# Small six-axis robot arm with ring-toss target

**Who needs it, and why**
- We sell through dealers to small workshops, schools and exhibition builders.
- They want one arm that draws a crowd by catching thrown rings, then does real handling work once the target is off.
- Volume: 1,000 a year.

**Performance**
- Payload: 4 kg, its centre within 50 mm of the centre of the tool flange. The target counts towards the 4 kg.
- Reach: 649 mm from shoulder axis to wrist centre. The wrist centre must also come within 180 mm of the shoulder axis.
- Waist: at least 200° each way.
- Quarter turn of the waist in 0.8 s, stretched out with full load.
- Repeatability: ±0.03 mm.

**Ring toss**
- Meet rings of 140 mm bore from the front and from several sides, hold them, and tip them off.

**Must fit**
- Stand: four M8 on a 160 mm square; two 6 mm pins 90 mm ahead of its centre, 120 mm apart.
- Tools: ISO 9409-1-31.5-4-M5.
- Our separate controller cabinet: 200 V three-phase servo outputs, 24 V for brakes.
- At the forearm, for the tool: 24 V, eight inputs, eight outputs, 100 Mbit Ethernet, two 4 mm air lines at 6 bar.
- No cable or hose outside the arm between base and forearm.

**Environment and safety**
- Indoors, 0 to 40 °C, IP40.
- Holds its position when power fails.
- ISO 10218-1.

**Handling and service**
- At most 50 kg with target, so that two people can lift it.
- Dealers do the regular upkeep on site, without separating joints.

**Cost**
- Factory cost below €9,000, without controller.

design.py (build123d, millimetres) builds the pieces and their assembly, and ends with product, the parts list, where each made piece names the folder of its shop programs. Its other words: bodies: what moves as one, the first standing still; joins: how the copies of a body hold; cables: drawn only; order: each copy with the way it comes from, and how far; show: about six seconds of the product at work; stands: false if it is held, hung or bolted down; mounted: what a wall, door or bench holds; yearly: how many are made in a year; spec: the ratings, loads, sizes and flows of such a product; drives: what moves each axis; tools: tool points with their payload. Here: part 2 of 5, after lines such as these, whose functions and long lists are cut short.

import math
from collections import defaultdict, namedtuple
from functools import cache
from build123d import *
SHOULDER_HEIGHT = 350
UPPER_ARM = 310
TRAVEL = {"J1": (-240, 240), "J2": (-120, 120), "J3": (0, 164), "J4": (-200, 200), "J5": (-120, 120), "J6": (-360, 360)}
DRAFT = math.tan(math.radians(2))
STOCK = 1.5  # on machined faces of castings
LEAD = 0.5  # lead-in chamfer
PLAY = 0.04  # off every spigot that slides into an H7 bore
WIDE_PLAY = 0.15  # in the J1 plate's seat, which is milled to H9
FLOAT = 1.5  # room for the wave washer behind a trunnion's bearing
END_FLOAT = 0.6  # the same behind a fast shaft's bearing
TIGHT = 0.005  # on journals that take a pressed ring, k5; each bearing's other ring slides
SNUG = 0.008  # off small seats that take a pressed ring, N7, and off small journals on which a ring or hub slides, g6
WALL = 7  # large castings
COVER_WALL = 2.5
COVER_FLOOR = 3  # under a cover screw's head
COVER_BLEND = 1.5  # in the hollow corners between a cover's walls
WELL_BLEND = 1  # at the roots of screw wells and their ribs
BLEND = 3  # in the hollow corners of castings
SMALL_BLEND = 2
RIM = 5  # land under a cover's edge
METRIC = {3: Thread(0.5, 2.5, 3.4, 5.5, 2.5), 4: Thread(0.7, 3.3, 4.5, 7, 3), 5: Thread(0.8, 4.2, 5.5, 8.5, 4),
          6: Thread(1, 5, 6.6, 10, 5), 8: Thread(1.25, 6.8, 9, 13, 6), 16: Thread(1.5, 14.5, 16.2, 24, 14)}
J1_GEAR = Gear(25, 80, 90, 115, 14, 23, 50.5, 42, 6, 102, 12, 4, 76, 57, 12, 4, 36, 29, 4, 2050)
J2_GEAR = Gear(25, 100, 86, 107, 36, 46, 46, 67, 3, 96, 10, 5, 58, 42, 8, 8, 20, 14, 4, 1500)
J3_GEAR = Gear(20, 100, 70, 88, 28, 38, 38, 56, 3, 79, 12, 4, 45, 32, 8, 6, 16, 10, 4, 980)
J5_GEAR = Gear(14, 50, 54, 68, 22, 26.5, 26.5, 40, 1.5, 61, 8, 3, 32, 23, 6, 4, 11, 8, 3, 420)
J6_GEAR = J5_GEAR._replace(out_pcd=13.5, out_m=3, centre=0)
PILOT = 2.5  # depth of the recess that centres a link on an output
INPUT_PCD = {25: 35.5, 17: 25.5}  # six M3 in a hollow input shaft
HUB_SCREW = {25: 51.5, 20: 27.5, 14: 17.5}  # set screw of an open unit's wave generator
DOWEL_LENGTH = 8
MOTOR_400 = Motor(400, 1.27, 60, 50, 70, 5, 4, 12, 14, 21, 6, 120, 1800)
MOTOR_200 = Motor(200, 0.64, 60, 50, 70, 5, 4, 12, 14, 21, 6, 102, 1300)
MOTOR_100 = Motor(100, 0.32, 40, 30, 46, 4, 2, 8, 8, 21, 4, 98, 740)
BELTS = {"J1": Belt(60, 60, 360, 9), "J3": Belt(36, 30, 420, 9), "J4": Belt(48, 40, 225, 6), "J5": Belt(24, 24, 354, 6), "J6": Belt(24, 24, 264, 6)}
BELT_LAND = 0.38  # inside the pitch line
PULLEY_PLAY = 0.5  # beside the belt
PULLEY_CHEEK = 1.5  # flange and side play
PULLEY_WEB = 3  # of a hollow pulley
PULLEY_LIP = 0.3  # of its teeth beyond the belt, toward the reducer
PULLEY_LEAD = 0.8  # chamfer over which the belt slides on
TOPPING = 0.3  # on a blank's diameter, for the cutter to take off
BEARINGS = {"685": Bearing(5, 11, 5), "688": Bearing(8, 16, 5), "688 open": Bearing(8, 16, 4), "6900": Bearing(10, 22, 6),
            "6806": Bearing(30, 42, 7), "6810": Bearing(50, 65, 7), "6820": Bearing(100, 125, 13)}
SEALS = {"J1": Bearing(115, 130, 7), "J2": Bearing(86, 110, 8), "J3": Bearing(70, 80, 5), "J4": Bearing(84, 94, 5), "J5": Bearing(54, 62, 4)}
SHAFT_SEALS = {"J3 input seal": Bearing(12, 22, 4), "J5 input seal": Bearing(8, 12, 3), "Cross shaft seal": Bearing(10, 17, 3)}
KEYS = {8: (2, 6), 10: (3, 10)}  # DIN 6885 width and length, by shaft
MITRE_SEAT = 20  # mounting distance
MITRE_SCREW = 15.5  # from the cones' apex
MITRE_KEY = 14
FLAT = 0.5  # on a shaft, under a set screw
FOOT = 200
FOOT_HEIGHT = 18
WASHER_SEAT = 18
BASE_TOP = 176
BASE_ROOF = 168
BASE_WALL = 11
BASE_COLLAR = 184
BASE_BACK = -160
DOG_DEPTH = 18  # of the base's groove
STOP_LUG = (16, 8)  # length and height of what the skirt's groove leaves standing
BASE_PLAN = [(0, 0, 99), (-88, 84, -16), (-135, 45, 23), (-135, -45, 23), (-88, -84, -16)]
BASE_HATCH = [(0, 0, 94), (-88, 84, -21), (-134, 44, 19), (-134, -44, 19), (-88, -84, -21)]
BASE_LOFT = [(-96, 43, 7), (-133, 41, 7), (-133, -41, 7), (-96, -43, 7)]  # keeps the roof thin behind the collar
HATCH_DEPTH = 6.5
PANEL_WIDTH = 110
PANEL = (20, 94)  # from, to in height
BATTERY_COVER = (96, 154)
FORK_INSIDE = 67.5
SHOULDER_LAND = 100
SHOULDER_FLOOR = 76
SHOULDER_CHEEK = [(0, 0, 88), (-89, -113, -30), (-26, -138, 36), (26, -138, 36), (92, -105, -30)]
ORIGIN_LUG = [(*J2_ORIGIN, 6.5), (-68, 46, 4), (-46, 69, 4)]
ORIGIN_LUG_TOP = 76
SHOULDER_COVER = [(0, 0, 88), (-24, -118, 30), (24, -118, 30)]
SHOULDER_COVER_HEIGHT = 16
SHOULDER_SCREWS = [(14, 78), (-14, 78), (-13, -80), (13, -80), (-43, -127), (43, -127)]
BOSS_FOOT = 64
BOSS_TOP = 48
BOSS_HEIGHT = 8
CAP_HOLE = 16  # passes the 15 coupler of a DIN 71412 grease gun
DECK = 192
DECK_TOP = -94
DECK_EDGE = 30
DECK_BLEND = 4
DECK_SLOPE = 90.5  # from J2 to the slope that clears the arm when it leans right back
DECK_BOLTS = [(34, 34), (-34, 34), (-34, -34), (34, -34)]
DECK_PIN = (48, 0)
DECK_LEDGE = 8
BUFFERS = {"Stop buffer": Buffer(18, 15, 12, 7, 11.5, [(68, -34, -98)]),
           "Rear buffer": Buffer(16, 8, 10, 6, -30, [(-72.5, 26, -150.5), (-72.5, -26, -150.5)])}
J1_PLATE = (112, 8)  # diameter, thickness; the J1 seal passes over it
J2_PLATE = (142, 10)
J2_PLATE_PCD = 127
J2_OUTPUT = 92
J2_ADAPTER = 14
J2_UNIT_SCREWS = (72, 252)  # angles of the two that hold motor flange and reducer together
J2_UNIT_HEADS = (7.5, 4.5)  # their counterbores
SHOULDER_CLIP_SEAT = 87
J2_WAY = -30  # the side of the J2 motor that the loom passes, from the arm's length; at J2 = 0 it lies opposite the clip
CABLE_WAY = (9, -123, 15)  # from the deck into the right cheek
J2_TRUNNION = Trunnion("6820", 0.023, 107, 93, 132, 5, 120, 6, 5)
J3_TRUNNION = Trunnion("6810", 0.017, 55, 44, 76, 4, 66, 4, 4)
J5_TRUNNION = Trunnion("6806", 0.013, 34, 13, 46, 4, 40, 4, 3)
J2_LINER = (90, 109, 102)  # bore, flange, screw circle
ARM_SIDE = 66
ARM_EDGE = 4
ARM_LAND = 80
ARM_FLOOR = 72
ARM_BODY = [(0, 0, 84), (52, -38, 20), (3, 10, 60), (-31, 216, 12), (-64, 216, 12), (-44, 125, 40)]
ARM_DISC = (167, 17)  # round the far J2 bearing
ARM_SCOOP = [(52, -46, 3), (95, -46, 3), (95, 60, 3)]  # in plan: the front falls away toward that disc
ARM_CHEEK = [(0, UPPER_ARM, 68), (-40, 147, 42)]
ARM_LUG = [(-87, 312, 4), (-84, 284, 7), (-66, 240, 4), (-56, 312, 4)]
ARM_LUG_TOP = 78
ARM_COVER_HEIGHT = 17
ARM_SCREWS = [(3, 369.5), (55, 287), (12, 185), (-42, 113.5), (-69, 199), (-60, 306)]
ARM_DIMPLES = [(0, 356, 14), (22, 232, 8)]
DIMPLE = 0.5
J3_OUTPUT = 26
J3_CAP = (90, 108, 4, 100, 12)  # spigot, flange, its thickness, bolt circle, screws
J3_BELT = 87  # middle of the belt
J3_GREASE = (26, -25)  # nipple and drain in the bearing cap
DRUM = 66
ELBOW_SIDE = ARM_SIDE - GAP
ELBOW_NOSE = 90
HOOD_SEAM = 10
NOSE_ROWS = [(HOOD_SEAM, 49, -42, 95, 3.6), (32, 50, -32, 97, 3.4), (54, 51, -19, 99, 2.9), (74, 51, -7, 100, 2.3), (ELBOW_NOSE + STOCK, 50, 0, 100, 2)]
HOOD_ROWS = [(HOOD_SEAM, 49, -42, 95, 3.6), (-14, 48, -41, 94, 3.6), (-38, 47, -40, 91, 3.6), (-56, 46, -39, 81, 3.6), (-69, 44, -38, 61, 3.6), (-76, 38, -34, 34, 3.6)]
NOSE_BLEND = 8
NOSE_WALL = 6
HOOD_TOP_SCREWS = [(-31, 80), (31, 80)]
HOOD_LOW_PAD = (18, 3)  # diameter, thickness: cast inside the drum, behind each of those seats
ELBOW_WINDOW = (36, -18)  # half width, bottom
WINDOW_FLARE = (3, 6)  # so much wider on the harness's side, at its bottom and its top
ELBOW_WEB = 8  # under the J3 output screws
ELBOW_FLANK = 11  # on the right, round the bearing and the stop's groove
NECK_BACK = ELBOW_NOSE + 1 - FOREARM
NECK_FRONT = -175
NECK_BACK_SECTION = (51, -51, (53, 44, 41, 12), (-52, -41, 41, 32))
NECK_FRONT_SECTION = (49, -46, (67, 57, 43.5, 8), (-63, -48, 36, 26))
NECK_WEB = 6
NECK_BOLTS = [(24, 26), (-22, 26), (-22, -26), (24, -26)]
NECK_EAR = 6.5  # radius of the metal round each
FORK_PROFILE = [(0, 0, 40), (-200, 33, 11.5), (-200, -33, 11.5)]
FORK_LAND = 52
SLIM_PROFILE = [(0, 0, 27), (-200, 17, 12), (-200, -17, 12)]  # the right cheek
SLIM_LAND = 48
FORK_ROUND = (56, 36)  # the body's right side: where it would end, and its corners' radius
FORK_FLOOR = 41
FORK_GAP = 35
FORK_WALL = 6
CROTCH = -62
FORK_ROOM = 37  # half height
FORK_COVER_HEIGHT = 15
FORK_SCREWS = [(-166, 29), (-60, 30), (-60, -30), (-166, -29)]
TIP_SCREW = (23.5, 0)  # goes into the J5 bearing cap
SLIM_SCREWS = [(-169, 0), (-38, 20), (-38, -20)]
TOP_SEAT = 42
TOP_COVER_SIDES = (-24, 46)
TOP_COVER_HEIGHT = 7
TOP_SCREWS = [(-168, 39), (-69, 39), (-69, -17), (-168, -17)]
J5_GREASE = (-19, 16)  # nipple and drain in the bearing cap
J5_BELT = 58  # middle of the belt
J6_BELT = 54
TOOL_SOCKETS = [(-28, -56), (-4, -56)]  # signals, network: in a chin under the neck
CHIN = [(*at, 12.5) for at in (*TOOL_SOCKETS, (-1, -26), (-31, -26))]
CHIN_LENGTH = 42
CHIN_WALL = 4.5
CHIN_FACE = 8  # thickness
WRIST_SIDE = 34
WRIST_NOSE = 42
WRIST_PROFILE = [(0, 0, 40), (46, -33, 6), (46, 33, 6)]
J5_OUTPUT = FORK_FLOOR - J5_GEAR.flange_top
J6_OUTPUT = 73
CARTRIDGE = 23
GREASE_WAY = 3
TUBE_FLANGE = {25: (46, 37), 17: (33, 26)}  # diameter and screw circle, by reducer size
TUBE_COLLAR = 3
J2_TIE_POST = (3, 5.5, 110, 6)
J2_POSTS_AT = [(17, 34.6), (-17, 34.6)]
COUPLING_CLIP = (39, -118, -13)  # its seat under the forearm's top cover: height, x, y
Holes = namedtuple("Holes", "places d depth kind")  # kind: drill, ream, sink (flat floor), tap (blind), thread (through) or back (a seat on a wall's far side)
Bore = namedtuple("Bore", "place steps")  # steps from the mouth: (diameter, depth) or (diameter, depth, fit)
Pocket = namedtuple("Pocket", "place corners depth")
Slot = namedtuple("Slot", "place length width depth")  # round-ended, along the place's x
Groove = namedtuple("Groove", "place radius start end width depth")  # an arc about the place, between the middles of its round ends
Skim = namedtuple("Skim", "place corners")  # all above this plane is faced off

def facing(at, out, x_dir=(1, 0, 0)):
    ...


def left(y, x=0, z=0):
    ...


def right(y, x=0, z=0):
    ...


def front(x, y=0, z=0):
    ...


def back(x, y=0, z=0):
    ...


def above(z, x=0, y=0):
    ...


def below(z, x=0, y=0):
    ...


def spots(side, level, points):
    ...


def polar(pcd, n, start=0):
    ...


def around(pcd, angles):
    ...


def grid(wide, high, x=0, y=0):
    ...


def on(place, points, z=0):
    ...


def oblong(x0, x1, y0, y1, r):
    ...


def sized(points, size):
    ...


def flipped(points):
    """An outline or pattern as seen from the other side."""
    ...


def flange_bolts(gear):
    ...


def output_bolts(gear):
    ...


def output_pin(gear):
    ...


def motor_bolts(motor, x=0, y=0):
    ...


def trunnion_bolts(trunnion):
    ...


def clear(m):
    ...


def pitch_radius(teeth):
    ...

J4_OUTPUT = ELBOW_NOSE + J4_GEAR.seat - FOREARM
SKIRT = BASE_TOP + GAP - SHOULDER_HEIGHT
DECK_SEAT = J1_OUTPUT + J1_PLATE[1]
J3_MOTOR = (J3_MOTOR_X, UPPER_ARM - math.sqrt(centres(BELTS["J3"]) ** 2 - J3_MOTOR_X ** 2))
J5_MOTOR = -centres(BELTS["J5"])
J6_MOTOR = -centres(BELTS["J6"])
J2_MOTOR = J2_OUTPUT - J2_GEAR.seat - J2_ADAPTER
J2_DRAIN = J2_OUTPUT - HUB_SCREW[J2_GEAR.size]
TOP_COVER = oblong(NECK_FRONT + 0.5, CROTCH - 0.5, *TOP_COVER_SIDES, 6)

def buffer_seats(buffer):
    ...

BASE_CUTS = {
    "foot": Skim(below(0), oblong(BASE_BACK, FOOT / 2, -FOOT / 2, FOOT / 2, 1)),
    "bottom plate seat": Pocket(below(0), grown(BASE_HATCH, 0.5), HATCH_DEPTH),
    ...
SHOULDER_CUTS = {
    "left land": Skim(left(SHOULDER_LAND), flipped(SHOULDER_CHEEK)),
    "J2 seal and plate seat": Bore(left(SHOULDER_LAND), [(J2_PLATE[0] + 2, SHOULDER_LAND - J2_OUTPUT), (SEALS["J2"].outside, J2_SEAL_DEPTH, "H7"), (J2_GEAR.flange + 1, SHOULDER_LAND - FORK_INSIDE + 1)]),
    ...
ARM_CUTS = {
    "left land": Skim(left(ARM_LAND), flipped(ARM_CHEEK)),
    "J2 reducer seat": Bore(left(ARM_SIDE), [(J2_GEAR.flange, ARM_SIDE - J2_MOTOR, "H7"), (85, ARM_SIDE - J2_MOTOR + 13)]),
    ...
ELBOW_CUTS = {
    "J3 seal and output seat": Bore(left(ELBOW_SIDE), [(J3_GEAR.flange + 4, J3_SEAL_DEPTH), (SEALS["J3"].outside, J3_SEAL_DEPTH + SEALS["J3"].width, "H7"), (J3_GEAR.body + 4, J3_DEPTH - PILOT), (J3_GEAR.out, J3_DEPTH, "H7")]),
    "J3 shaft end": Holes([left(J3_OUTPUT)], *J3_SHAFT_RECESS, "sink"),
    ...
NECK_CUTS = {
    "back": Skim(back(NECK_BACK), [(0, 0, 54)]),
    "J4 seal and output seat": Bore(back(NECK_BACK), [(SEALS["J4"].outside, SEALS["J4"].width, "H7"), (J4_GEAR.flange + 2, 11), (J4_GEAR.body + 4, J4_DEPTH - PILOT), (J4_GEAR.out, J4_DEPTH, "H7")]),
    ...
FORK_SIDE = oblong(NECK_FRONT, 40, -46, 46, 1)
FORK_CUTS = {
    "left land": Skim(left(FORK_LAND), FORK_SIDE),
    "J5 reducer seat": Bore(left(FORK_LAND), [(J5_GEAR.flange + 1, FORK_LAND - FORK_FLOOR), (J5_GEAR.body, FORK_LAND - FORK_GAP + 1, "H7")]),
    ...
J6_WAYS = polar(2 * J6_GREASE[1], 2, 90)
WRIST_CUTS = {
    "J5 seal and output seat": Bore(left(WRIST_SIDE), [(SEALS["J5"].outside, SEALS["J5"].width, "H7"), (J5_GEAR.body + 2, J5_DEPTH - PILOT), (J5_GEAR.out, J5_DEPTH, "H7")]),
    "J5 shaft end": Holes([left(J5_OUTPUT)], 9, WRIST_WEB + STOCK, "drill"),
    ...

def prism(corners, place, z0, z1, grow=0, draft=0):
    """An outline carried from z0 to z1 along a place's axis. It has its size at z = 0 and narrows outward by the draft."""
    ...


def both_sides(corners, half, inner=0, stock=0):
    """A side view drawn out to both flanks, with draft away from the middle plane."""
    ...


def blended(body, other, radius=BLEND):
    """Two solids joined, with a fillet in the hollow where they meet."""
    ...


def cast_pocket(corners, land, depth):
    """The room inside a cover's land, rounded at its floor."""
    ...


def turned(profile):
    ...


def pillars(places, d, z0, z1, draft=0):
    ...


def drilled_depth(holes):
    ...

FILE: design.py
def waste(feature):
    """What a machined feature takes away."""
    if isinstance(feature, Skim):
        return pillars([feature.place], 900, 0, 10)
    if isinstance(feature, Pocket):
        return [prism(feature.corners, feature.place, -feature.depth, 1)]
    if isinstance(feature, Slot):
        reach = (feature.length - feature.width) / 2
        return [prism([(x, 0, feature.width / 2) for x in (reach, -reach)], feature.place, -feature.depth, 1)]
    if isinstance(feature, Groove):
        place, r, start, end, width, depth = feature
        with BuildPart() as groove:
            with BuildSketch():
                with BuildLine(mode=Mode.PRIVATE):
                    middle = CenterArc((0, 0), r, start, end - start)
                SlotArc(middle, width)
            extrude(amount=depth, both=True)
        return [place * groove.part]
    if isinstance(feature, Bore):
        profile, top = [(0, 0)], 0
        for d, depth, *fit in feature.steps:
            profile += [(d + 2 * LEAD, top), (d, top - LEAD)] if fit else [(d, top)]
            profile.append((d, top := -depth))
        return [feature.place * turned([*profile, (0, top)])]
    d, depth = feature.d, feature.depth
    core = {"tap": METRIC.get(d, METRIC[3]).core, "ream": d - 0.2}.get(feature.kind)
    runout = [(core, -depth), (core, -drilled_depth(feature))] if core else []
    mouth = [(d + 0.6, 0), (d, -0.3)] if feature.kind == "ream" else [(d, 0)]
    hole = turned([(0, 0), *mouth, (d, -depth), *runout, (0, -drilled_depth(feature))])
    return [place * hole for place in feature.places]


def machine(features):
    """Cuts faces, then seats, then holes from the part being built."""
    for kinds in (Skim, (Bore, Pocket, Slot, Groove), Holes):
        if cuts := [solid for feature in features.values() if isinstance(feature, kinds) for solid in waste(feature)]:
            add(cuts, mode=Mode.SUBTRACT)


# ================================================================ castings: skin, cored room, machining
@cache
def base_skin():
    with BuildPart() as skin:
        add(prism(BASE_PLAN, above(0), -STOCK, BASE_ROOF, draft=DRAFT))
        fillet(skin.edges().group_by(Axis.Z)[-1], 10)
        foot = prism(oblong(-FOOT / 2, FOOT / 2, -FOOT / 2, FOOT / 2, 18), above(0), -STOCK, 2 * FOOT_HEIGHT, draft=DRAFT)
        add(blended(skin.part, pillars([above(FOOT_HEIGHT)], 2 * FOOT, -2 * FOOT_HEIGHT, 0)) & foot)
        add(pillars([above(BASE_TOP)], BASE_COLLAR, -24, STOCK, DRAFT))
        fillet(skin.edges(Select.NEW), BLEND)
        pad_top = BATTERY_COVER[1] + 2
        with BuildSketch(Plane.YZ.offset(BASE_BACK)):
            half = PANEL_WIDTH / 2 + 1
            Polygon((half + DRAFT * pad_top, -STOCK), (half, pad_top), (-half, pad_top), (-half - DRAFT * pad_top, -STOCK), align=None)
        extrude(amount=24)
        fillet(skin.edges(Select.NEW).filter_by_position(Axis.Z, 0, BASE_TOP), SMALL_BLEND)
    return skin.part


@cache
def base_room():
    ledge = HATCH_DEPTH + 12
    with BuildPart() as room:
        add(prism(BASE_PLAN, above(0), ledge, BASE_TOP - DOG_DEPTH - WALL, grow=-BASE_WALL, draft=DRAFT))
        fillet(room.edges().group_by(Axis.Z)[-1], 4)
        fillet(room.edges().group_by(Axis.Z)[0], SMALL_BLEND)
        add(prism(BASE_LOFT, above(BASE_ROOF - WALL), -20, 0))
        fillet(room.edges().group_by(Axis.Z)[-1], 4)
        add(prism(BASE_HATCH, above(0), -STOCK, ledge, grow=-13))
        for low, high in (PANEL, BATTERY_COVER):
            add(prism(oblong(12 - PANEL_WIDTH / 2, PANEL_WIDTH / 2 - 12, low + 3, high - 5, 5), back(BASE_BACK), -22, 0))
    return room.part


def make_base():
    with BuildPart() as base:
        add(base_skin())
        add(base_room(), mode=Mode.SUBTRACT)
        machine(BASE_CUTS)
    return base.part


def deck(inset):
    lean = math.radians(-TRAVEL["J2"][0] - 90)
    slope = Vector(-math.sin(lean), 0, math.cos(lean))
    with BuildPart() as dome:
        add(pillars([above(0)], DECK - 2 * inset, SKIRT - STOCK, DECK_TOP - inset))
        fillet(dome.edges().sort_by(Axis.Z)[-1], DECK_EDGE - inset)
        split(bisect_by=Plane(origin=slope * -(DECK_SLOPE + inset), z_dir=slope), keep=Keep.BOTTOM)
    return dome.part


@cache
def shoulder_skin():
    with BuildPart() as skin:
        add(both_sides(SHOULDER_CHEEK, SHOULDER_LAND, stock=STOCK))
        add(blended(deck(0), pillars([left(FORK_INSIDE), right(FORK_INSIDE)], 3 * DECK, 0, DECK), DECK_BLEND), mode=Mode.INTERSECT)
        add(deck(0))
        add(prism(flipped(ORIGIN_LUG), left(ORIGIN_LUG_TOP), FORK_INSIDE - ORIGIN_LUG_TOP, 0, draft=DRAFT))
        add(pillars(SHOULDER_CUTS["deck bolt seats"].places, WASHER_SEAT + 3, 0, 50, -DRAFT), mode=Mode.SUBTRACT)  # bolt wells
        for buffer in BUFFERS.values():
            floor = -buffer.stem_length - 1
            nest = turned([(0, floor), (buffer.stem, floor), (buffer.stem, 0), (buffer.d + 2, 0), (buffer.d + 3, buffer.height), (0, buffer.height)])
            add([seat * nest for seat in buffer_seats(buffer)], mode=Mode.SUBTRACT)
    return skin.part


@cache
def shoulder_room():
    depth = SHOULDER_LAND - SHOULDER_FLOOR - STOCK
    with BuildPart() as room:
        add(deck(WALL))
        Box(DECK, 2 * FORK_INSIDE + 2, 2 * SHOULDER_HEIGHT, mode=Mode.INTERSECT)
        add(pillars([above(0)], SEALS["J1"].outside + 12, SKIRT - 5, DECK_SEAT + DECK_LEDGE), mode=Mode.SUBTRACT)
        split(bisect_by=Plane.YZ.offset(DECK_BOLTS[1][0]))  # the low tail of the deck is solid, for the stop lug and the rear buffers
        split(bisect_by=Plane.XY.offset(SKIRT + STOP_LUG[1] + WALL))  # a floor shuts the room outside the J1 seal
        add(pillars(spots(above, DECK_SEAT, DECK_BOLTS), 30, 0, 60), mode=Mode.SUBTRACT)
        add(pillars(buffer_seats(BUFFERS["Stop buffer"]), 32, -14, 14), mode=Mode.SUBTRACT)
        add(cast_pocket(flipped(SHOULDER_COVER), left(SHOULDER_LAND), depth))
        add(cast_pocket(SHOULDER_COVER, right(SHOULDER_LAND), depth))
        add(pillars([left(J2_OUTPUT)], J2_PLATE[0], -20, STOCK), mode=Mode.SUBTRACT)
        for screws in ("left cover screws", "right cover screws"):
            add(pillars(SHOULDER_CUTS[screws].places, 11, -depth - 1, 5), mode=Mode.SUBTRACT)
        add(pillars(SHOULDER_CUTS["clip screw"].places, 11, SHOULDER_FLOOR - SHOULDER_CLIP_SEAT, STOCK), mode=Mode.SUBTRACT)
        add(prism([CABLE_WAY], right(SHOULDER_FLOOR), -20, 5))
    return room.part


def make_shoulder():
    with BuildPart() as shoulder:
        add(shoulder_skin())
        add(shoulder_room(), mode=Mode.SUBTRACT)
        machine(SHOULDER_CUTS)
    return shoulder.part


@cache
def upper_arm_skin():
    with BuildPart() as skin:
        add(both_sides(ARM_BODY, ARM_SIDE))
        fillet([edge for flank in skin.faces().filter_by(Axis.Y) for edge in flank.edges()], ARM_EDGE)
        add(pillars([right(ARM_SIDE)], ARM_DISC[0], -ARM_DISC[1], 0, DRAFT))
        add(prism(ARM_SCOOP, above(0), -100, 100), mode=Mode.SUBTRACT)
        cheeks, flanks = both_sides(ARM_CHEEK, ARM_LAND, stock=STOCK), [left(ARM_SIDE), right(ARM_SIDE)]
        inside = blended(both_sides(ARM_BODY, ARM_SIDE, stock=WALL), pillars(flanks, 3 * UPPER_ARM, 0, ARM_SIDE))
        add([inside & cheek for cheek in cheeks])
        add(blended(cheeks, pillars(flanks[:1], 3 * UPPER_ARM, -2 * ARM_SIDE, 0)) & prism(ARM_BODY, right(0), -ARM_LAND, ARM_LAND, grow=-ARM_EDGE))
        add(both_sides(ARM_LUG, ARM_LUG_TOP, ARM_SIDE))
    return skin.part


@cache
def upper_arm_room():
    depth = ARM_LAND - ARM_FLOOR - STOCK
    half = MOTOR_200.side / 2 + 1
    window = oblong(-half, half, -half - 1, half + 1, 3)
    with BuildPart() as room:
        add(prism(ARM_BODY, right(0), WALL - ARM_SIDE, ARM_SIDE - WALL, grow=1 - WALL))
        fillet([edge for flank in room.faces().filter_by(Axis.Y) for edge in flank.edges()], 3)
        add(prism(ARM_BODY, right(0), -ARM_SIDE, ARM_SIDE, grow=-9.5) & prism(ARM_CHEEK, right(0), -ARM_SIDE, ARM_SIDE, grow=-RIM))  # keeps the wall even behind the cheeks
        add(pillars([left(0)], J2_GEAR.flange + 2 * WALL, J2_MOTOR - 12, ARM_SIDE), mode=Mode.SUBTRACT)
        add(pillars([right(ARM_SIDE)], BEARINGS["6820"].outside + 2 * RIM, -19, 0), mode=Mode.SUBTRACT)
        add(pillars([right(ARM_SIDE)], BEARINGS["6820"].bore + 2 * RIM, -20, 0))
        add(prism(ARM_SCOOP, above(0), -100, 100, grow=WALL - 1), mode=Mode.SUBTRACT)
        for holes, d in (("J3 motor plate screws", 11), ("J2 origin hole", 18)):
            add(pillars(ARM_CUTS[holes].places, d, -14, 4), mode=Mode.SUBTRACT)
        for side, cheek in ((left, flipped(ARM_CHEEK)), (right, ARM_CHEEK)):
            add(cast_pocket(cheek, side(ARM_LAND), depth))
            add(pillars(spots(side, ARM_LAND, ARM_SCREWS), 10, -depth - 1, 5), mode=Mode.SUBTRACT)
            add(prism(window, side(ARM_LAND, *J3_MOTOR), -26, STOCK))
        add(pillars(ARM_CUTS["J3 stop screw"].places, 20, -depth - 1, 5), mode=Mode.SUBTRACT)
    return room.part


def make_upper_arm():
    with BuildPart() as arm:
        add(upper_arm_skin())
        add(upper_arm_room(), mode=Mode.SUBTRACT)
        machine(ARM_CUTS)
    return arm.part


def section(x, half, low, high, fullness):
    """A full oval across x, its top and bottom falling away from the middle plane by the draft."""
    middle, rise = (low + high) / 2, (high - low) / 2
    fine = [(half * abs(math.sin(t)) ** (2 / fullness), math.copysign(abs(math.cos(t)) ** (2 / fullness), math.cos(t))) for t in (k * math.pi / 2000 for k in range(2001))]
    fine = [(y, middle + (rise - DRAFT * y) * c) for y, c in fine]
    run = [0]
    for a, b in zip(fine, fine[1:]):
        run.append(run[-1] + math.dist(a, b))
    step, points = run[-1] / 14, [(0, high)]
    for k in range(1, 14):
        i = next(i for i, s in enumerate(run) if s >= k * step)
        f = (k * step - run[i - 1]) / (run[i] - run[i - 1])
        points.append(tuple(a + f * (b - a) for a, b in zip(fine[i - 1], fine[i])))
    points.append((0, low))
    sides = [Edge.make_spline([Vector(x, way * y, z) for y, z in points[::way]], [Vector(0, way, -way * DRAFT) * step, Vector(0, -way, -way * DRAFT) * step], parameters=list(range(15)), scale=False) for way in (1, -1)]
    return Face(Wire(sides))


def sculpted(rows):
    with BuildPart() as solid:
        loft([section(*row) for row in rows])
    return solid.part


@cache
def elbow_skin():
    with BuildPart() as skin:
        add(both_sides([(0, 0, DRUM)], ELBOW_SIDE))
        fillet([flank.edge() for flank in skin.faces().filter_by(Axis.Y)], 3)
        add(sculpted(NOSE_ROWS))
        fillet(skin.edges(Select.NEW).filter_by(GeomType.BSPLINE), NOSE_BLEND)
    return skin.part


@cache
def elbow_room():
    half, bottom = ELBOW_WINDOW
    window = [(y + (y > 0) * WINDOW_FLARE[z > 0], z, r) for y, z, r in oblong(-half, half, bottom, DRUM + 6, 4)]
    rows = [(x, wide - NOSE_WALL, low + NOSE_WALL, high - NOSE_WALL, n) for x, wide, low, high, n in NOSE_ROWS]
    web = J3_OUTPUT - ELBOW_WEB - STOCK
    with BuildPart() as room:
        add(sculpted(rows))
        split(bisect_by=Plane.YZ.offset(ELBOW_NOSE - 12), keep=Keep.BOTTOM)
        drum = prism([(0, 0, DRUM - 5)], left(0), ELBOW_FLANK - ELBOW_SIDE, ELBOW_SIDE - WALL)
        add(drum.fillet(BLEND, drum.edges().filter_by(GeomType.CIRCLE)))
        add(pillars(ELBOW_CUTS["hood low screws"].places, HOOD_LOW_PAD[0], -HOOD_LOW_PAD[1], HOOD_LOW_PAD[1]), mode=Mode.SUBTRACT)
        add(prism(window, back(0), -HOOD_SEAM - 4, DRUM + 6))
        add(left(0) * turned([(0, web), (84, web, 3), (84, half + 1), (102, half + 1, 3), (102, ELBOW_SIDE), (0, ELBOW_SIDE)]), mode=Mode.SUBTRACT)
        for y, z in HOOD_TOP_SCREWS:
            add(prism([(y, z, 5), (y + math.copysign(5, y), z + 5, 5)], front(HOOD_SEAM), 0, 14), mode=Mode.SUBTRACT)
        add(pillars(ELBOW_CUTS["hood low screws"].places, 11, -13, 0), mode=Mode.SUBTRACT)
    return room.part


def make_elbow():
    with BuildPart() as elbow:
        add(elbow_skin())
        add(elbow_room(), mode=Mode.SUBTRACT)
        machine(ELBOW_CUTS)
    return elbow.part


def pillow(top, bottom, *sides):
    (crown_l, y_l, z_l, r_l), (crown_r, y_r, z_r, r_r) = sides
    with BuildSketch() as sketch:
        with BuildLine():
            ThreePointArc((y_l, -z_l), (crown_l, 0), (y_l, z_l))
            ThreePointArc((y_l, z_l), (0, top), (y_r, z_r))
            ThreePointArc((y_r, z_r), (crown_r, 0), (y_r, -z_r))
            ThreePointArc((y_r, -z_r), (0, bottom), (y_l, -z_l))
        make_face()
        fillet(sketch.vertices().group_by(Axis.X)[-1], r_l)
        fillet(sketch.vertices().group_by(Axis.X)[0], r_r)
    return sketch.face()


def chin(inset, face):
    with BuildPart() as bulge:
        add(prism(CHIN, front(NECK_FRONT), -2 * CHIN_LENGTH, face, grow=-inset))
        split(bisect_by=Plane(origin=(NECK_FRONT - CHIN_LENGTH + inset, *TOOL_SOCKETS[0]), z_dir=(1, 0, DRAFT)))
        fillet(bulge.faces().sort_by(Axis.X)[0].edges(), 8 - inset)
    return bulge.part


@cache
def neck_skin():
    with BuildPart() as skin:
        loft([front(NECK_BACK - STOCK) * pillow(*NECK_BACK_SECTION), front(NECK_FRONT + STOCK) * pillow(*NECK_FRONT_SECTION)], ruled=True)
        add(front(NECK_BACK) * turned([(95, -3), (141, 20), (160, 20), (160, -3)]), mode=Mode.SUBTRACT)  # corners run out to the round seam
        add(chin(0, STOCK))
        fillet(skin.edges(Select.NEW).filter_by(GeomType.BSPLINE), BLEND)
    return skin.part


def ears(z0, z1):
    """Metal round the four screws that join neck and fork, run out into the corners."""
    return [prism([(y, z, NECK_EAR), (y + math.copysign(14, y), z + math.copysign(10, z), 2 * NECK_EAR)], front(NECK_FRONT), z0, z1) for y, z in NECK_BOLTS]


@cache
def neck_room():
    with BuildPart() as room:
        add(prism(oblong(-31, 39, -38, 40, 18), front(NECK_FRONT), J4_OUTPUT + NECK_WEB + STOCK - NECK_FRONT, STOCK, draft=-DRAFT))
        fillet(room.edges().group_by(Axis.X)[0], 4)
        belly = prism(oblong(-46, 51, -36, 38, 22), front(J4_OUTPUT), NECK_WEB + STOCK + 1, NECK_FRONT - J4_OUTPUT - 17)
        add(belly.fillet(4, belly.edges().filter_by(Plane.YZ)))
        add(chin(CHIN_WALL, -CHIN_FACE).split(Plane.XY.offset(CHIN[-1][1]), Keep.BOTTOM))
        add(ears(-17, STOCK), mode=Mode.SUBTRACT)
    return room.part


def make_forearm_neck():
    with BuildPart() as neck:
        add(neck_skin())
        add(neck_room(), mode=Mode.SUBTRACT)
        machine(NECK_CUTS)
    return neck.part


@cache
def fork_skin():
    wide, radius = FORK_ROUND
    with BuildPart() as skin:
        add(prism(FORK_PROFILE, right(FORK_LAND), -FORK_LAND, wide - FORK_LAND, draft=DRAFT))
        split(bisect_by=Plane.YZ.offset(NECK_FRONT - 5))
        split(bisect_by=Plane.YZ.offset(CROTCH), keep=Keep.BOTTOM)
        fillet(skin.edges().group_by(Axis.Y)[0].sort_by(SortBy.LENGTH)[-2:], radius)
        split(bisect_by=Plane.XZ.offset(SLIM_LAND + STOCK), keep=Keep.BOTTOM)
        add(prism(flipped(FORK_PROFILE), left(FORK_LAND), -FORK_LAND, STOCK, draft=DRAFT))
        add(prism(SLIM_PROFILE, right(SLIM_LAND), -SLIM_LAND / 2, STOCK, draft=DRAFT))
        split(bisect_by=Plane.YZ.offset(NECK_FRONT - STOCK))
        add(prism(oblong(CROTCH, 60, -FORK_GAP, FORK_GAP, 5), above(0), -60, 60), mode=Mode.SUBTRACT)
    return skin.part

@cache
def fork_room():
    rear, ahead = NECK_FRONT + FORK_WALL + STOCK, CROTCH - FORK_WALL
    half = MOTOR_100.side / 2 + 2
    inner = FORK_ROUND[1] - WALL
    bend = inner + WALL - FORK_ROUND[0]
    with BuildPart() as room:
        for side, profile, land, screws in ((left, FORK_PROFILE, FORK_LAND, FORK_SCREWS), (right, SLIM_PROFILE, SLIM_LAND, SLIM_SCREWS)):
            depth = land - FORK_FLOOR - STOCK
            add(prism(profile, side(land), -depth, STOCK, grow=1 - RIM))
            add(prism(oblong(J5_MOTOR - half, J6_MOTOR + half, -half, half, 3), side(land), -20, 0))
            add([prism([(x, z, 4), (x, z + math.copysign(12, z), 5)], side(land), -depth - 1, 5) for x, z in screws if z], mode=Mode.SUBTRACT)
        add(prism(oblong(J6_MOTOR - 15, J6_MOTOR + 17, 1 - FORK_ROOM, FORK_ROOM - 1, 5), left(FORK_LAND), -20, 0))  # cable way
        add(prism(SLIM_PROFILE, right(SLIM_LAND), -20, 0, grow=1 - RIM) & prism(oblong(rear - 5, J6_MOTOR + 2, -40, 40, 1), right(SLIM_LAND), -20, 0))
        split(bisect_by=Plane.YZ.offset(rear))
        corners = [(FORK_GAP - 3, 3 - FORK_ROOM, 3), (FORK_GAP - 3, FORK_ROOM - 3, 3)]
        add(prism([*corners, (bend, FORK_ROOM - inner, inner), (bend, inner - FORK_ROOM, inner)], front(0), rear, J6_MOTOR) & prism(FORK_SIDE, right(FORK_FLOOR), -90, 0))
        add(prism([*corners, (14 - FORK_GAP, FORK_ROOM - 14, 14), (14 - FORK_GAP, 14 - FORK_ROOM, 14)], front(0), rear, ahead))
        add(pillars(FORK_CUTS["top cover screws"].places[2:], 10, -10, 0), mode=Mode.SUBTRACT)
        add(pillars(FORK_CUTS["air elbow seats"].places, 15, -5, 0), mode=Mode.SUBTRACT)
        add(pillars(FORK_CUTS["right cover screws"].places[:1], 8, -14, 5), mode=Mode.SUBTRACT)
        add(prism(oblong(-22, 26, -35, 32, 10), front(0), NECK_FRONT - STOCK, rear + 1) - ears(-STOCK, 2 * FORK_WALL))
        add(prism(oblong(rear + 6, ahead - 7, TOP_COVER_SIDES[0] + 5, FORK_GAP - 4, 8), above(0), 0, TOP_SEAT + 5))
        add(prism([(0, 0, 5), (0, -12, 7)], above(*COUPLING_CLIP), -FORK_WALL, 0), mode=Mode.SUBTRACT)
        add(pillars([above(*COUPLING_CLIP)], 10, 0, STOCK), mode=Mode.SUBTRACT)
    return room.part


def make_forearm_fork():
    with BuildPart() as fork:
        add(fork_skin())
        add(fork_room(), mode=Mode.SUBTRACT)
        machine(FORK_CUTS)
    return fork.part


@cache
def wrist_skin():
    with BuildPart() as skin:
        add(both_sides(WRIST_PROFILE, WRIST_SIDE))
        fillet([edge for flank in skin.faces().filter_by(Axis.Y) for edge in flank.edges()], 3)
        add(front(WRIST_NOSE) * turned([(0, STOCK), (J6_GEAR.flange + 1, STOCK), (112, -26), (112, -90), (0, -90)]), mode=Mode.INTERSECT)
    return skin.part


def make_wrist_housing():
    with BuildPart() as wrist:
        add(wrist_skin())
        machine(WRIST_CUTS)
    return wrist.part


# ================================================================ moulded covers: rim on z = 0, crown up
def crowned(corners, height, crown, edge, inset=0, along=None, summit=(0, 0)):
    """A drafted lid under a ball of radius crown, or a barrel lying at the angle along; inset gives the room in it."""
    with BuildPart() as lid:
        add(prism(corners, above(0), 0, height + 1, grow=-inset, draft=1.5 * DRAFT))
        with Locations(Pos(*summit, height - crown) * Rot(0, 0, along or 0) * Rot(0, 90, 0)):
            if along is None:
                Sphere(crown - inset, mode=Mode.INTERSECT)
            else:
                Cylinder(crown - inset, 900, mode=Mode.INTERSECT)
        fillet(max(lid.faces(), key=lambda face: face.normal_at().Z).edges(), edge - inset)
    return lid.part


def screw_wells(places, m, height):
    d = METRIC[m].head + 1
    well = turned([(0, 0), (clear(m), 0), (clear(m) + 0.1, COVER_FLOOR), (d, COVER_FLOOR), (d + DRAFT * height, height), (0, height)])
    return [place * well for place in places]


def well_walls(places, m, height):
    return pillars(places, METRIC[m].head + 5, 0, height, -DRAFT / 2)


def well_webs(rim, screws, m, height):
    """The wall round each screw well, tied to the cover's side by a rib, or fully where it stands close."""
    r, webs = METRIC[m].head / 2 + 2.5, well_walls(spots(above, 0, screws), m, height)
    for x, y in screws:
        near = tuple(rim.closest_points((x, y, 0))[0])[:2]
        if (gap := math.dist((x, y), near) - r - COVER_WALL) < 10:
            webs.append(prism(sized([(x, y), near], 1.1 if gap > 2.5 else r - 2), above(0), 0, height, draft=-DRAFT / 2))
    return webs


def rim_of(lid):
    return lid.faces().sort_by(Axis.Z)[0].outer_wire()


def shoulder_boss(inset):
    z = SHOULDER_COVER_HEIGHT - inset
    with BuildPart() as boss:
        add(turned([(0, z - 1), (BOSS_FOOT + 2 - inset, z - 1), (BOSS_TOP - inset, z + BOSS_HEIGHT), (0, z + BOSS_HEIGHT)]))
        fillet(boss.edges().sort_by(Axis.Z)[-1], 5 - inset)
    return boss.part


@cache
def shoulder_cover_faces():
    shape = (SHOULDER_COVER, SHOULDER_COVER_HEIGHT, 2000, 6)
    with BuildPart() as skin:
        add(crowned(*shape))
        add(shoulder_boss(0))
        fillet(skin.edges(Select.NEW), COVER_BLEND)
        add(screw_wells(spots(above, 0, SHOULDER_SCREWS), 4, SHOULDER_COVER_HEIGHT), mode=Mode.SUBTRACT)
    with BuildPart() as room:
        add(crowned(*shape, COVER_WALL))
        add(shoulder_boss(COVER_WALL))
        fillet(room.edges(Select.NEW), COVER_BLEND + COVER_WALL)
        add(pillars([above(SHOULDER_COVER_HEIGHT + BOSS_HEIGHT)], CAP_HOLE, -5, 0))
        add(well_webs(rim_of(skin), SHOULDER_SCREWS, 4, SHOULDER_COVER_HEIGHT), mode=Mode.SUBTRACT)
    return skin.part, room.part


@cache
def right_arm_cover_faces():
    (x0, z0, _), (x1, z1, _) = ARM_CHEEK
    shape, along = (ARM_CHEEK, ARM_COVER_HEIGHT, 600, 6), math.degrees(math.atan2(z0 - z1, x0 - x1))
    with BuildPart() as skin:
        add(crowned(*shape, 0, along, (x0, z0)))
        sunk = crowned(*shape, DIMPLE, along, (x0, z0))
        add([pillars([above(ARM_COVER_HEIGHT, x, z)], d, -5, 1, -2 * DRAFT)[0] - sunk for x, z, d in ARM_DIMPLES], mode=Mode.SUBTRACT)
        add(screw_wells(spots(above, 0, ARM_SCREWS), 4, ARM_COVER_HEIGHT + 1), mode=Mode.SUBTRACT)
    with BuildPart() as room:
        add(crowned(*shape, COVER_WALL, along, (x0, z0)))
        add(well_webs(rim_of(skin), ARM_SCREWS, 4, ARM_COVER_HEIGHT), mode=Mode.SUBTRACT)
    return skin.part, room.part


def left_arm_cover_faces():
    return [mirror(solid, about=Plane.XZ) for solid in right_arm_cover_faces()]


def forearm_cover_faces(profile, screws, edge):
    shape = (profile, FORK_COVER_HEIGHT, 100, edge)
    end = Plane(origin=(NECK_FRONT + 0.5, 0, 0), z_dir=(1, 0, -DRAFT))
    with BuildPart() as skin:
        add(crowned(*shape, along=0))
        split(bisect_by=end)
        add(screw_wells(spots(above, 0, screws), 3, FORK_COVER_HEIGHT + 1), mode=Mode.SUBTRACT)
    with BuildPart() as webs:
        add(well_webs(rim_of(skin), screws, 3, FORK_COVER_HEIGHT))
        fillet([corner for corner in webs.edges() if corner.is_interior], COVER_BLEND)
    with BuildPart() as room:
        add(crowned(*shape, COVER_WALL, 0))
        split(bisect_by=end.offset(COVER_WALL))
        fillet(room.faces().sort_by(Axis.X)[0].edges().sort_by(Axis.Z)[1:], COVER_BLEND)
        add(webs.part, mode=Mode.SUBTRACT)
        fillet(room.edges(Select.NEW).filter_by_position(Axis.Z, 0.1, FORK_COVER_HEIGHT), WELL_BLEND)
    return skin.part, room.part


def left_forearm_cover_faces():
    return forearm_cover_faces(FORK_PROFILE, [*FORK_SCREWS, TIP_SCREW], 5)


def right_forearm_cover_faces():
    return forearm_cover_faces(SLIM_PROFILE, SLIM_SCREWS, 7)


def corner_webs(screws, middle, height):
    """The wall round an M3 well that stands in a corner, run out into both sides."""
    return [prism([(x + u + math.copysign(6, x - middle), y + v + math.copysign(6, y), 5.2) for u, v in grid(12, 12)], above(0), 0, height, draft=-DRAFT / 2) for x, y in screws]


@cache
def top_cover_faces():
    shape = (TOP_COVER, TOP_COVER_HEIGHT, 250, 3)
    summit = (0, sum(TOP_COVER_SIDES) / 2)
    with BuildPart() as skin:
        add(crowned(*shape, 0, 0, summit))
        add(screw_wells(spots(above, 0, TOP_SCREWS), 3, TOP_COVER_HEIGHT + 1), mode=Mode.SUBTRACT)
    with BuildPart() as room:
        add(crowned(*shape, COVER_WALL, 0, summit))
        add(corner_webs(TOP_SCREWS, (NECK_FRONT + CROTCH) / 2, TOP_COVER_HEIGHT), mode=Mode.SUBTRACT)
    return skin.part, room.part


def hood_groove(y, z, r, draft):
    return prism([(-y, z, r), (-y - math.copysign(14, y), z + 20, r + 2)], back(HOOD_SEAM), 0, 70, draft=-draft)


@cache
def drum_clearance():
    with BuildPart() as drum:
        add(both_sides([(0, 0, DRUM + 0.6), (40, 0, DRUM + 2)], ELBOW_SIDE, stock=30))
    return drum.part


@cache
def elbow_cover_faces():
    lean = (0, 0.2, 0.5, 1.4, 2.6, 3)  # the roof steepens toward the back
    rows = [(x + shift, half - COVER_WALL, low + COVER_WALL, high - COVER_WALL, n) for (x, half, low, high, n), shift in zip(HOOD_ROWS, lean)]
    low_screws = ELBOW_CUTS["hood low screws"].places
    with BuildPart() as skin:
        add(sculpted(HOOD_ROWS))
        add([Pos(-COVER_FLOOR, 0, 0) * hood_groove(y, z, 4, DRAFT / 2) for y, z in HOOD_TOP_SCREWS], mode=Mode.SUBTRACT)
        add(pillars(ELBOW_CUTS["hood top screws"].places, clear(4), 0, COVER_FLOOR + 1, -DRAFT / 2), mode=Mode.SUBTRACT)
        add(screw_wells(low_screws, 4, 20), mode=Mode.SUBTRACT)
    with BuildPart() as room:
        add(sculpted(rows))
        add([hood_groove(y, z, 4 + COVER_WALL, DRAFT / 2) for y, z in HOOD_TOP_SCREWS], mode=Mode.SUBTRACT)
        fillet(room.edges(Select.NEW).filter_by_position(Axis.X, HOOD_ROWS[-1][0], HOOD_SEAM - 1), COVER_BLEND)
        add(drum_clearance())
        add(well_walls(low_screws, 4, 20), mode=Mode.SUBTRACT)
    return skin.part, room.part


def shell(skin, room):
    with BuildPart() as cover:
        add(skin)
        add(room, mode=Mode.SUBTRACT)
    return cover.part


def make_shoulder_cover():
    return shell(*shoulder_cover_faces())


def make_right_arm_cover():
    return shell(*right_arm_cover_faces())


def make_left_arm_cover():
    return shell(*left_arm_cover_faces())


def make_elbow_cover():
    return shell(*elbow_cover_faces())


def make_left_forearm_cover():
    return shell(*left_forearm_cover_faces())


def make_right_forearm_cover():
    return shell(*right_forearm_cover_faces())


def make_forearm_top_cover():
    return shell(*top_cover_faces())


# ================================================================ turned pieces: half sections as (diameter, z, chamfer)
def finished(profile, features=None):
    with BuildPart() as piece:
        add(turned(profile))
        machine(features or {})
    return piece.part


def grease_ports(places, top):
    """Through a bearing cap. Old grease leaves by the drain while its plug is out."""
    return {name: Holes([above(top, x)], m, top, "thread") for name, x, m in zip(("grease nipple", "drain"), places, (6, 4))}


J1_PLATE_PROFILE = [(J1_GEAR.bore - 1, 0), (J1_GEAR.out, 0), (J1_GEAR.out, -PILOT, LEAD), (J1_PLATE[0] - WIDE_PLAY, -PILOT, LEAD),
                    (J1_PLATE[0] - WIDE_PLAY, J1_PLATE[1], 2 * LEAD), (J1_GEAR.bore - 1, J1_PLATE[1], LEAD)]
J1_PLATE_CUTS = {
    "output screws": Holes(spots(above, J1_PLATE[1], output_bolts(J1_GEAR)), clear(J1_GEAR.out_m), J1_PLATE[1], "drill"),
    "output dowel": Holes(spots(above, J1_PLATE[1], output_pin(J1_GEAR)), J1_GEAR.pin, J1_PLATE[1], "ream"),
    "deck dowel": Holes([above(J1_PLATE[1], *DECK_PIN)], 4, DOWEL_LENGTH / 2 + 0.5, "ream"),
    "deck bolts": Holes(spots(above, J1_PLATE[1], DECK_BOLTS), 8, J1_PLATE[1] + PILOT, "thread"),
    "cable tube screws": Holes(spots(above, J1_PLATE[1], polar(TUBE_FLANGE[J1_GEAR.size][1], 2)), 3, J1_PLATE[1], "thread"),
}


def make_j1_output_plate():
    return finished(J1_PLATE_PROFILE, J1_PLATE_CUTS)


J2_PLATE_PROFILE = [(0, 0), (J2_GEAR.out, 0), (J2_GEAR.out, -PILOT, LEAD), (SEALS["J2"].outside - PLAY, -PILOT, LEAD), (SEALS["J2"].outside - PLAY, 0),
                    (J2_PLATE[0], 0, LEAD), (*J2_PLATE, LEAD), (0, J2_PLATE[1])]
J2_PLATE_CUTS = {
    "output screws": Holes(spots(above, J2_PLATE[1], output_bolts(J2_GEAR)), clear(J2_GEAR.out_m), J2_PLATE[1], "drill"),
    "cheek screws": Holes(spots(above, J2_PLATE[1], polar(J2_PLATE_PCD, 8)), clear(6), J2_PLATE[1], "drill"),
    "dowel": Holes(spots(above, J2_PLATE[1], output_pin(J2_GEAR)), J2_GEAR.pin, J2_PLATE[1], "ream"),
    "grease nipple": Holes([above(J2_PLATE[1])], 6, J2_PLATE[1], "thread"),
}


def make_j2_output_plate():
    return finished(J2_PLATE_PROFILE, J2_PLATE_CUTS)


J2_FLANGE_PROFILE = [(MOTOR_400.pilot, 0, LEAD), (J2_GEAR.flange - PLAY, 0, 2 * LEAD), (J2_GEAR.flange - PLAY, J2_ADAPTER, LEAD), (J2_GEAR.pilot, J2_ADAPTER, LEAD),
                     (J2_GEAR.pilot, J2_ADAPTER - J2_GEAR.pilot_h), (MOTOR_400.pilot, J2_ADAPTER - J2_GEAR.pilot_h)]
J2_KEY_HOLE = front(J2_GEAR.flange / 2, 0, J2_DRAIN - J2_MOTOR)
J2_FLANGE_CUTS = {
    "reducer screws": Holes(spots(below, 0, flange_bolts(J2_GEAR)), clear(J2_GEAR.m), J2_ADAPTER, "drill"),
    "unit screws": Holes(spots(below, 0, around(J2_GEAR.pcd, J2_UNIT_SCREWS)), clear(4), J2_ADAPTER, "drill"),
    "unit screw heads": Holes(spots(below, 0, around(J2_GEAR.pcd, J2_UNIT_SCREWS)), *J2_UNIT_HEADS, "sink"),
    "motor screws": Holes(on(Rot(0, 0, J2_WAY) * below(0), motor_bolts(MOTOR_400)), MOTOR_400.m, 7.5, "tap"),
    "tie posts": Holes(on(Rot(0, 0, J2_WAY) * below(0), J2_POSTS_AT), J2_TIE_POST[0], 7.5, "tap"),
    "drain, and way to the set screw": Holes([J2_KEY_HOLE], METRIC[4].core, (J2_GEAR.flange - MOTOR_400.pilot) / 2 + 1, "drill"),
    "plug": Holes([J2_KEY_HOLE], 4, 6.5, "tap"),
}


def make_j2_motor_flange():
    return finished(J2_FLANGE_PROFILE, J2_FLANGE_CUTS)


J3_SEAT = J3_OUTPUT + J3_GEAR.seat
J3_SPIGOT = ARM_FLOOR - J3_SEAT
J3_CAP_TOP = J3_SPIGOT + J3_CAP[2]
J3_LIP = J3_SPIGOT + BEARINGS["6900"].width
J3_SHAFT_SEAT = BEARINGS["6900"].outside  # H7, for the bearing and the seal inside it
J3_CAP_PROFILE = [(J3_GEAR.pilot, 0, LEAD), (J3_CAP[0] - PLAY, 0, LEAD), (J3_CAP[0] - PLAY, J3_SPIGOT), (J3_CAP[1], J3_SPIGOT, LEAD), (J3_CAP[1], J3_CAP_TOP, LEAD),
                  (32, J3_CAP_TOP), (32, J3_LIP + 2, LEAD), (18, J3_LIP + 2), (18, J3_LIP), (J3_SHAFT_SEAT, J3_LIP),
                  (J3_SHAFT_SEAT, J3_GEAR.pilot_h, LEAD), (J3_GEAR.pilot, J3_GEAR.pilot_h)]
J3_CAP_CUTS = {
    "arm screws": Holes(spots(above, J3_CAP_TOP, polar(*J3_CAP[3:])), clear(4), J3_CAP[2], "drill"),
    "reducer screws": Holes(spots(above, J3_CAP_TOP, flange_bolts(J3_GEAR)), J3_GEAR.m, J3_CAP_TOP, "thread"),
    **grease_ports(J3_GREASE, J3_CAP_TOP),
}


def make_j3_bearing_cap():
    return finished(J3_CAP_PROFILE, J3_CAP_CUTS)


SMALL = BEARINGS["688"]
SMALL_LIP = 13
COLLAR = SHAFT_SEALS["Cross shaft seal"].bore  # bears on a 688's inner ring only
J5_SEAT = J5_OUTPUT + J5_GEAR.seat
SMALL_SEAT = SMALL.outside - SNUG
J5_CAP_RIM = 3.5
J5_CAP_TOP = FORK_LAND - J5_SEAT
J5_CAP_NOSE = J5_CAP_TOP + 2
J5_INPUT_SEAL = SHAFT_SEALS["J5 input seal"]
J5_LIP = J5_CAP_NOSE - J5_INPUT_SEAL.width
J5_CAP_PROFILE = [(J5_GEAR.pilot, 0, 0.3), (J5_GEAR.flange, 0, 0.3), (J5_GEAR.flange, J5_CAP_RIM, 0.3), (J5_GEAR.body, J5_CAP_RIM), (J5_GEAR.body, J5_CAP_TOP, 0.3),
                  (22, J5_CAP_TOP), (22, J5_CAP_NOSE, 0.3), (J5_INPUT_SEAL.outside, J5_CAP_NOSE, 0.3), (J5_INPUT_SEAL.outside, J5_LIP), (SMALL.outside, J5_LIP),
                  (SMALL.outside, J5_GEAR.pilot_h, 0.3), (J5_GEAR.pilot, J5_GEAR.pilot_h)]
J5_CAP_CUTS = {
    "reducer screws": Holes(spots(below, 0, flange_bolts(J5_GEAR)), clear(J5_GEAR.m), J5_CAP_RIM, "drill"),
    "cover screw": Holes([above(J5_CAP_TOP, *TIP_SCREW)], 3, 4, "tap"),
    **grease_ports(J5_GREASE, J5_CAP_TOP),
}


def make_j5_bearing_cap():
    return finished(J5_CAP_PROFILE, J5_CAP_CUTS)


def mitre_seats(mouth):
    """The bore for a mitre shaft: the outer bearing slides on a wave washer, H7; the one by the gear is pressed."""
    floor = mouth - SMALL.width - END_FLOAT
    return [(SMALL.outside, mouth, 0.3), (SMALL.outside, floor), (SMALL_LIP, floor), (SMALL_LIP, MITRE_SEAT + SMALL.width), (SMALL_SEAT, MITRE_SEAT + SMALL.width)]


J6_SEAT = J6_OUTPUT - J6_GEAR.seat
J6_BEARING = J6_SEAT - J6_GEAR.pilot_h
CARTRIDGE_PROFILE = [(SMALL_SEAT, MITRE_SEAT, 0.3), (CARTRIDGE - PLAY, MITRE_SEAT, LEAD), (CARTRIDGE - PLAY, WRIST_NOSE), (J6_GEAR.flange, WRIST_NOSE, 0.3),
                     (J6_GEAR.flange, J6_SEAT, 0.3), (J6_GEAR.pilot, J6_SEAT, 0.3), (J6_GEAR.pilot, J6_BEARING), *mitre_seats(J6_BEARING)]
CARTRIDGE_CUTS = {"reducer screws": Holes(spots(above, J6_SEAT, flange_bolts(J6_GEAR)), clear(J6_GEAR.m), J6_SEAT - WRIST_NOSE, "drill"),
                  "grease ways": Holes(spots(above, J6_BEARING, J6_WAYS), GREASE_WAY, J6_BEARING - WRIST_NOSE, "drill")}


def make_j6_cartridge():
    return finished(CARTRIDGE_PROFILE, CARTRIDGE_CUTS)


def journal_of(trunnion):
    return BEARINGS[trunnion.bearing].bore - trunnion.play


def trunnion_profile(trunnion, seat, flank):
    """z counts outward from the robot's middle plane: the flange lies on seat. The reducer locates the link, so the bearing in its flank slides on the journal."""
    bearing, top = BEARINGS[trunnion.bearing], seat + trunnion.thick
    journal, spigot = journal_of(trunnion), trunnion.spigot - PLAY
    return [(trunnion.bore, flank - bearing.width, 1), (journal, flank - bearing.width, LEAD), (journal, flank + FLOAT), (spigot, flank + FLOAT, 0.3),
            (spigot, seat), (trunnion.flange, seat, 0.3), (trunnion.flange, top, 0.3), (trunnion.bore, top, 1.5)]


def trunnion_cuts(trunnion, seat):
    return {"screws": Holes(spots(above, seat + trunnion.thick, trunnion_bolts(trunnion)), clear(trunnion.m), trunnion.thick, "drill")}


CROSS_BEARING = FORK_FLOOR + J5_TRUNNION.thick
CROSS_SEAL = SHAFT_SEALS["Cross shaft seal"]
CROSS_SEAL_SEAT = CROSS_BEARING + 1
CROSS_NOSE = CROSS_SEAL_SEAT + CROSS_SEAL.width + LEAD
J2_MOUTH = SHOULDER_FLOOR + J2_TRUNNION.thick
J2_LINER_SCREWS = polar(J2_LINER[2], 3)
J2_TRUNNION_PROFILE = trunnion_profile(J2_TRUNNION, SHOULDER_FLOOR, ARM_SIDE)
J3_TRUNNION_PROFILE = trunnion_profile(J3_TRUNNION, ARM_FLOOR, ELBOW_SIDE)
J5_TRUNNION_PROFILE = [(SMALL_SEAT, MITRE_SEAT, 0.3), (CARTRIDGE, MITRE_SEAT, LEAD), (CARTRIDGE, WRIST_SIDE - BEARINGS["6806"].width),
                       *trunnion_profile(J5_TRUNNION, FORK_FLOOR, WRIST_SIDE)[1:-1], (CARTRIDGE, CROSS_BEARING), (CARTRIDGE, CROSS_NOSE, 0.3),
                       (CROSS_SEAL.outside, CROSS_NOSE, LEAD), (CROSS_SEAL.outside, CROSS_SEAL_SEAT), (SMALL.outside, CROSS_SEAL_SEAT, 0.2), *mitre_seats(CROSS_BEARING)[1:]]
J2_LINER_PROFILE = [(J2_LINER[0], ARM_SIDE - BEARINGS["6820"].width, LEAD), (J2_TRUNNION.bore - 0.2, ARM_SIDE - BEARINGS["6820"].width, 0.3), (J2_TRUNNION.bore - 0.2, J2_MOUTH),
                    (J2_LINER[1], J2_MOUTH), (J2_LINER[1], J2_MOUTH + TUBE_COLLAR), (J2_LINER[0], J2_MOUTH + TUBE_COLLAR, 2)]
J2_LINER_CUTS = {"screws": Holes(spots(above, J2_MOUTH + TUBE_COLLAR, J2_LINER_SCREWS), clear(3), TUBE_COLLAR, "drill")}
J2_TRUNNION_CUTS = trunnion_cuts(J2_TRUNNION, SHOULDER_FLOOR) | {"liner screws": Holes(spots(above, J2_MOUTH, J2_LINER_SCREWS), 3, 6, "tap")}
J3_TRUNNION_CUTS = trunnion_cuts(J3_TRUNNION, ARM_FLOOR)
J5_TRUNNION_CUTS = trunnion_cuts(J5_TRUNNION, FORK_FLOOR)


def make_j2_trunnion():
    return finished(J2_TRUNNION_PROFILE, J2_TRUNNION_CUTS)


def make_j2_liner():
    return finished(J2_LINER_PROFILE, J2_LINER_CUTS)


def make_j3_trunnion():
    return finished(J3_TRUNNION_PROFILE, J3_TRUNNION_CUTS)


def make_j5_trunnion():
    return finished(J5_TRUNNION_PROFILE, J5_TRUNNION_CUTS)


def key_place(d, z):
    return facing((0, d / 2, z), (0, 1, 0), (0, 0, 1))


def keyseat(d, z, keys=KEYS):
    width, length = keys[d]
    return Slot(key_place(d, z), length, width, 0.6 * width)


def screw_flat(d, z, wide=5):
    return Slot(front(d / 2, 0, z), d + wide, wide, FLAT)


def hub_span(gear):
    """From and to, behind the output face, of an open unit's wave generator hub."""
    return gear.length - {25: 12.5, 20: 14.5, 14: 12.5}[gear.size], gear.length + {25: 9, 20: 2.5, 14: -0.5}[gear.size]


JOURNAL = SMALL.bore + TIGHT
SLIDING = SMALL.bore - SNUG
J3_SHAFT = J3_GEAR.bore + TIGHT
J3_COLLAR = SHAFT_SEALS["J3 input seal"].bore
J3_JOURNAL = ARM_FLOOR - J3_OUTPUT - END_FLOAT
J3_SHAFT_END = J3_BELT + BELTS["J3"].width / 2 + PULLEY_CHEEK - J3_OUTPUT
J3_PULLEY_KEY = J3_BELT - J3_OUTPUT - 1
J3_SHAFT_PROFILE = [(0, 0.5), (JOURNAL, 0.5, LEAD), (JOURNAL, SMALL.width), (J3_SHAFT, SMALL.width, 0.3), (J3_SHAFT, hub_span(J3_GEAR)[1]),
                    (J3_COLLAR, hub_span(J3_GEAR)[1], 0.3), (J3_COLLAR, J3_JOURNAL), (J3_SHAFT, J3_JOURNAL), (J3_SHAFT, J3_SHAFT_END, LEAD), (0, J3_SHAFT_END)]
J3_SHAFT_CUTS = {"keyseat": keyseat(J3_GEAR.bore, sum(hub_span(J3_GEAR)) / 2), "hub flat": screw_flat(J3_GEAR.bore, HUB_SCREW[J3_GEAR.size]),
                 "pulley keyseat": keyseat(J3_GEAR.bore, J3_PULLEY_KEY), "pulley flat": screw_flat(J3_GEAR.bore, J3_BELT - J3_OUTPUT)}
J5_JOURNAL = J5_GEAR.seat + J5_GEAR.pilot_h - END_FLOAT
J5_SHAFT_END = J5_BELT + BELTS["J5"].width / 2 + PULLEY_PLAY - J5_OUTPUT
J5_PILOT = BEARINGS["685"].bore + TIGHT
J5_SHAFT_PROFILE = [(0, 0.5), (J5_PILOT, 0.5, LEAD), (J5_PILOT, SMALL.width), (6.5, SMALL.width), (6.5, SMALL.width + 1.5), (JOURNAL, SMALL.width + 2.5),
                    (JOURNAL, hub_span(J5_GEAR)[1]), (COLLAR, hub_span(J5_GEAR)[1]), (COLLAR, J5_JOURNAL), (JOURNAL, J5_JOURNAL), (JOURNAL, J5_SHAFT_END, LEAD), (0, J5_SHAFT_END)]
J5_SHAFT_CUTS = {"keyseat": keyseat(SMALL.bore, sum(hub_span(J5_GEAR)) / 2), "hub flat": screw_flat(SMALL.bore, HUB_SCREW[J5_GEAR.size]),
                 "pulley keyseat": keyseat(SMALL.bore, J5_BELT - J5_OUTPUT), "pulley flat": screw_flat(SMALL.bore, J5_BELT - J5_OUTPUT)}


def mitre_shaft(collar, shoulder, end):
    """Only the bearing by the collar is pressed on."""
    journal = collar - SMALL.width
    return [(0, 8), (SLIDING, 8, LEAD), (SLIDING, journal - LEAD), (JOURNAL, journal), (JOURNAL, collar), (COLLAR, collar), (COLLAR, shoulder, 0.3), (SLIDING, shoulder), (SLIDING, end, LEAD), (0, end)]


GEAR_SEAT = {"gear keyseat": keyseat(SMALL.bore, MITRE_KEY), "gear flat": screw_flat(SMALL.bore, MITRE_SCREW)}
J6_SHAFT_PROFILE = mitre_shaft(J6_BEARING, J6_OUTPUT - hub_span(J6_GEAR)[1], J6_OUTPUT - hub_span(J6_GEAR)[0])
J6_SHAFT_CUTS = {"keyseat": keyseat(SMALL.bore, J6_OUTPUT - sum(hub_span(J6_GEAR)) / 2), "hub flat": screw_flat(SMALL.bore, J6_OUTPUT - HUB_SCREW[J6_GEAR.size]),
                 **GEAR_SEAT}
CROSS_SHAFT_PROFILE = mitre_shaft(CROSS_BEARING, *[J6_BELT + way * (BELTS["J6"].width / 2 + PULLEY_PLAY) for way in (-1, 1)])
CROSS_SHAFT_CUTS = {"pulley keyseat": keyseat(SMALL.bore, J6_BELT), "pulley flat": screw_flat(SMALL.bore, J6_BELT), **GEAR_SEAT}


def make_j3_input_shaft():
    return finished(J3_SHAFT_PROFILE, J3_SHAFT_CUTS)


def make_j5_input_shaft():
    return finished(J5_SHAFT_PROFILE, J5_SHAFT_CUTS)


def make_j6_input_shaft():
    return finished(J6_SHAFT_PROFILE, J6_SHAFT_CUTS)


def make_cross_shaft():
    return finished(CROSS_SHAFT_PROFILE, CROSS_SHAFT_CUTS)


def hollow_pulley_faces(belt):
    """From and to; z = 0 lies on the end of the reducer's hollow shaft."""
    return -(belt.width + PULLEY_WEB) / 2 - PULLEY_LEAD - 0.2, (belt.width - PULLEY_WEB) / 2 + PULLEY_LIP


def hollow_pulley_profile(gear, belt):
    blank, (low, high) = 2 * (pitch_radius(belt.driven) - BELT_LAND) + TOPPING, hollow_pulley_faces(belt)
    return [(gear.pilot + 1, low), (blank, low, PULLEY_LEAD + TOPPING / 2), (blank, high), (gear.pilot, high, LEAD), (gear.pilot, 0), (gear.bore, 0), (gear.bore, -PULLEY_WEB), (gear.pilot + 1, -PULLEY_WEB)]


def hollow_pulley_cuts(gear):
    return {"screws": Holes(spots(above, 0, polar(INPUT_PCD[gear.size], 6)), clear(3), PULLEY_WEB, "drill")}
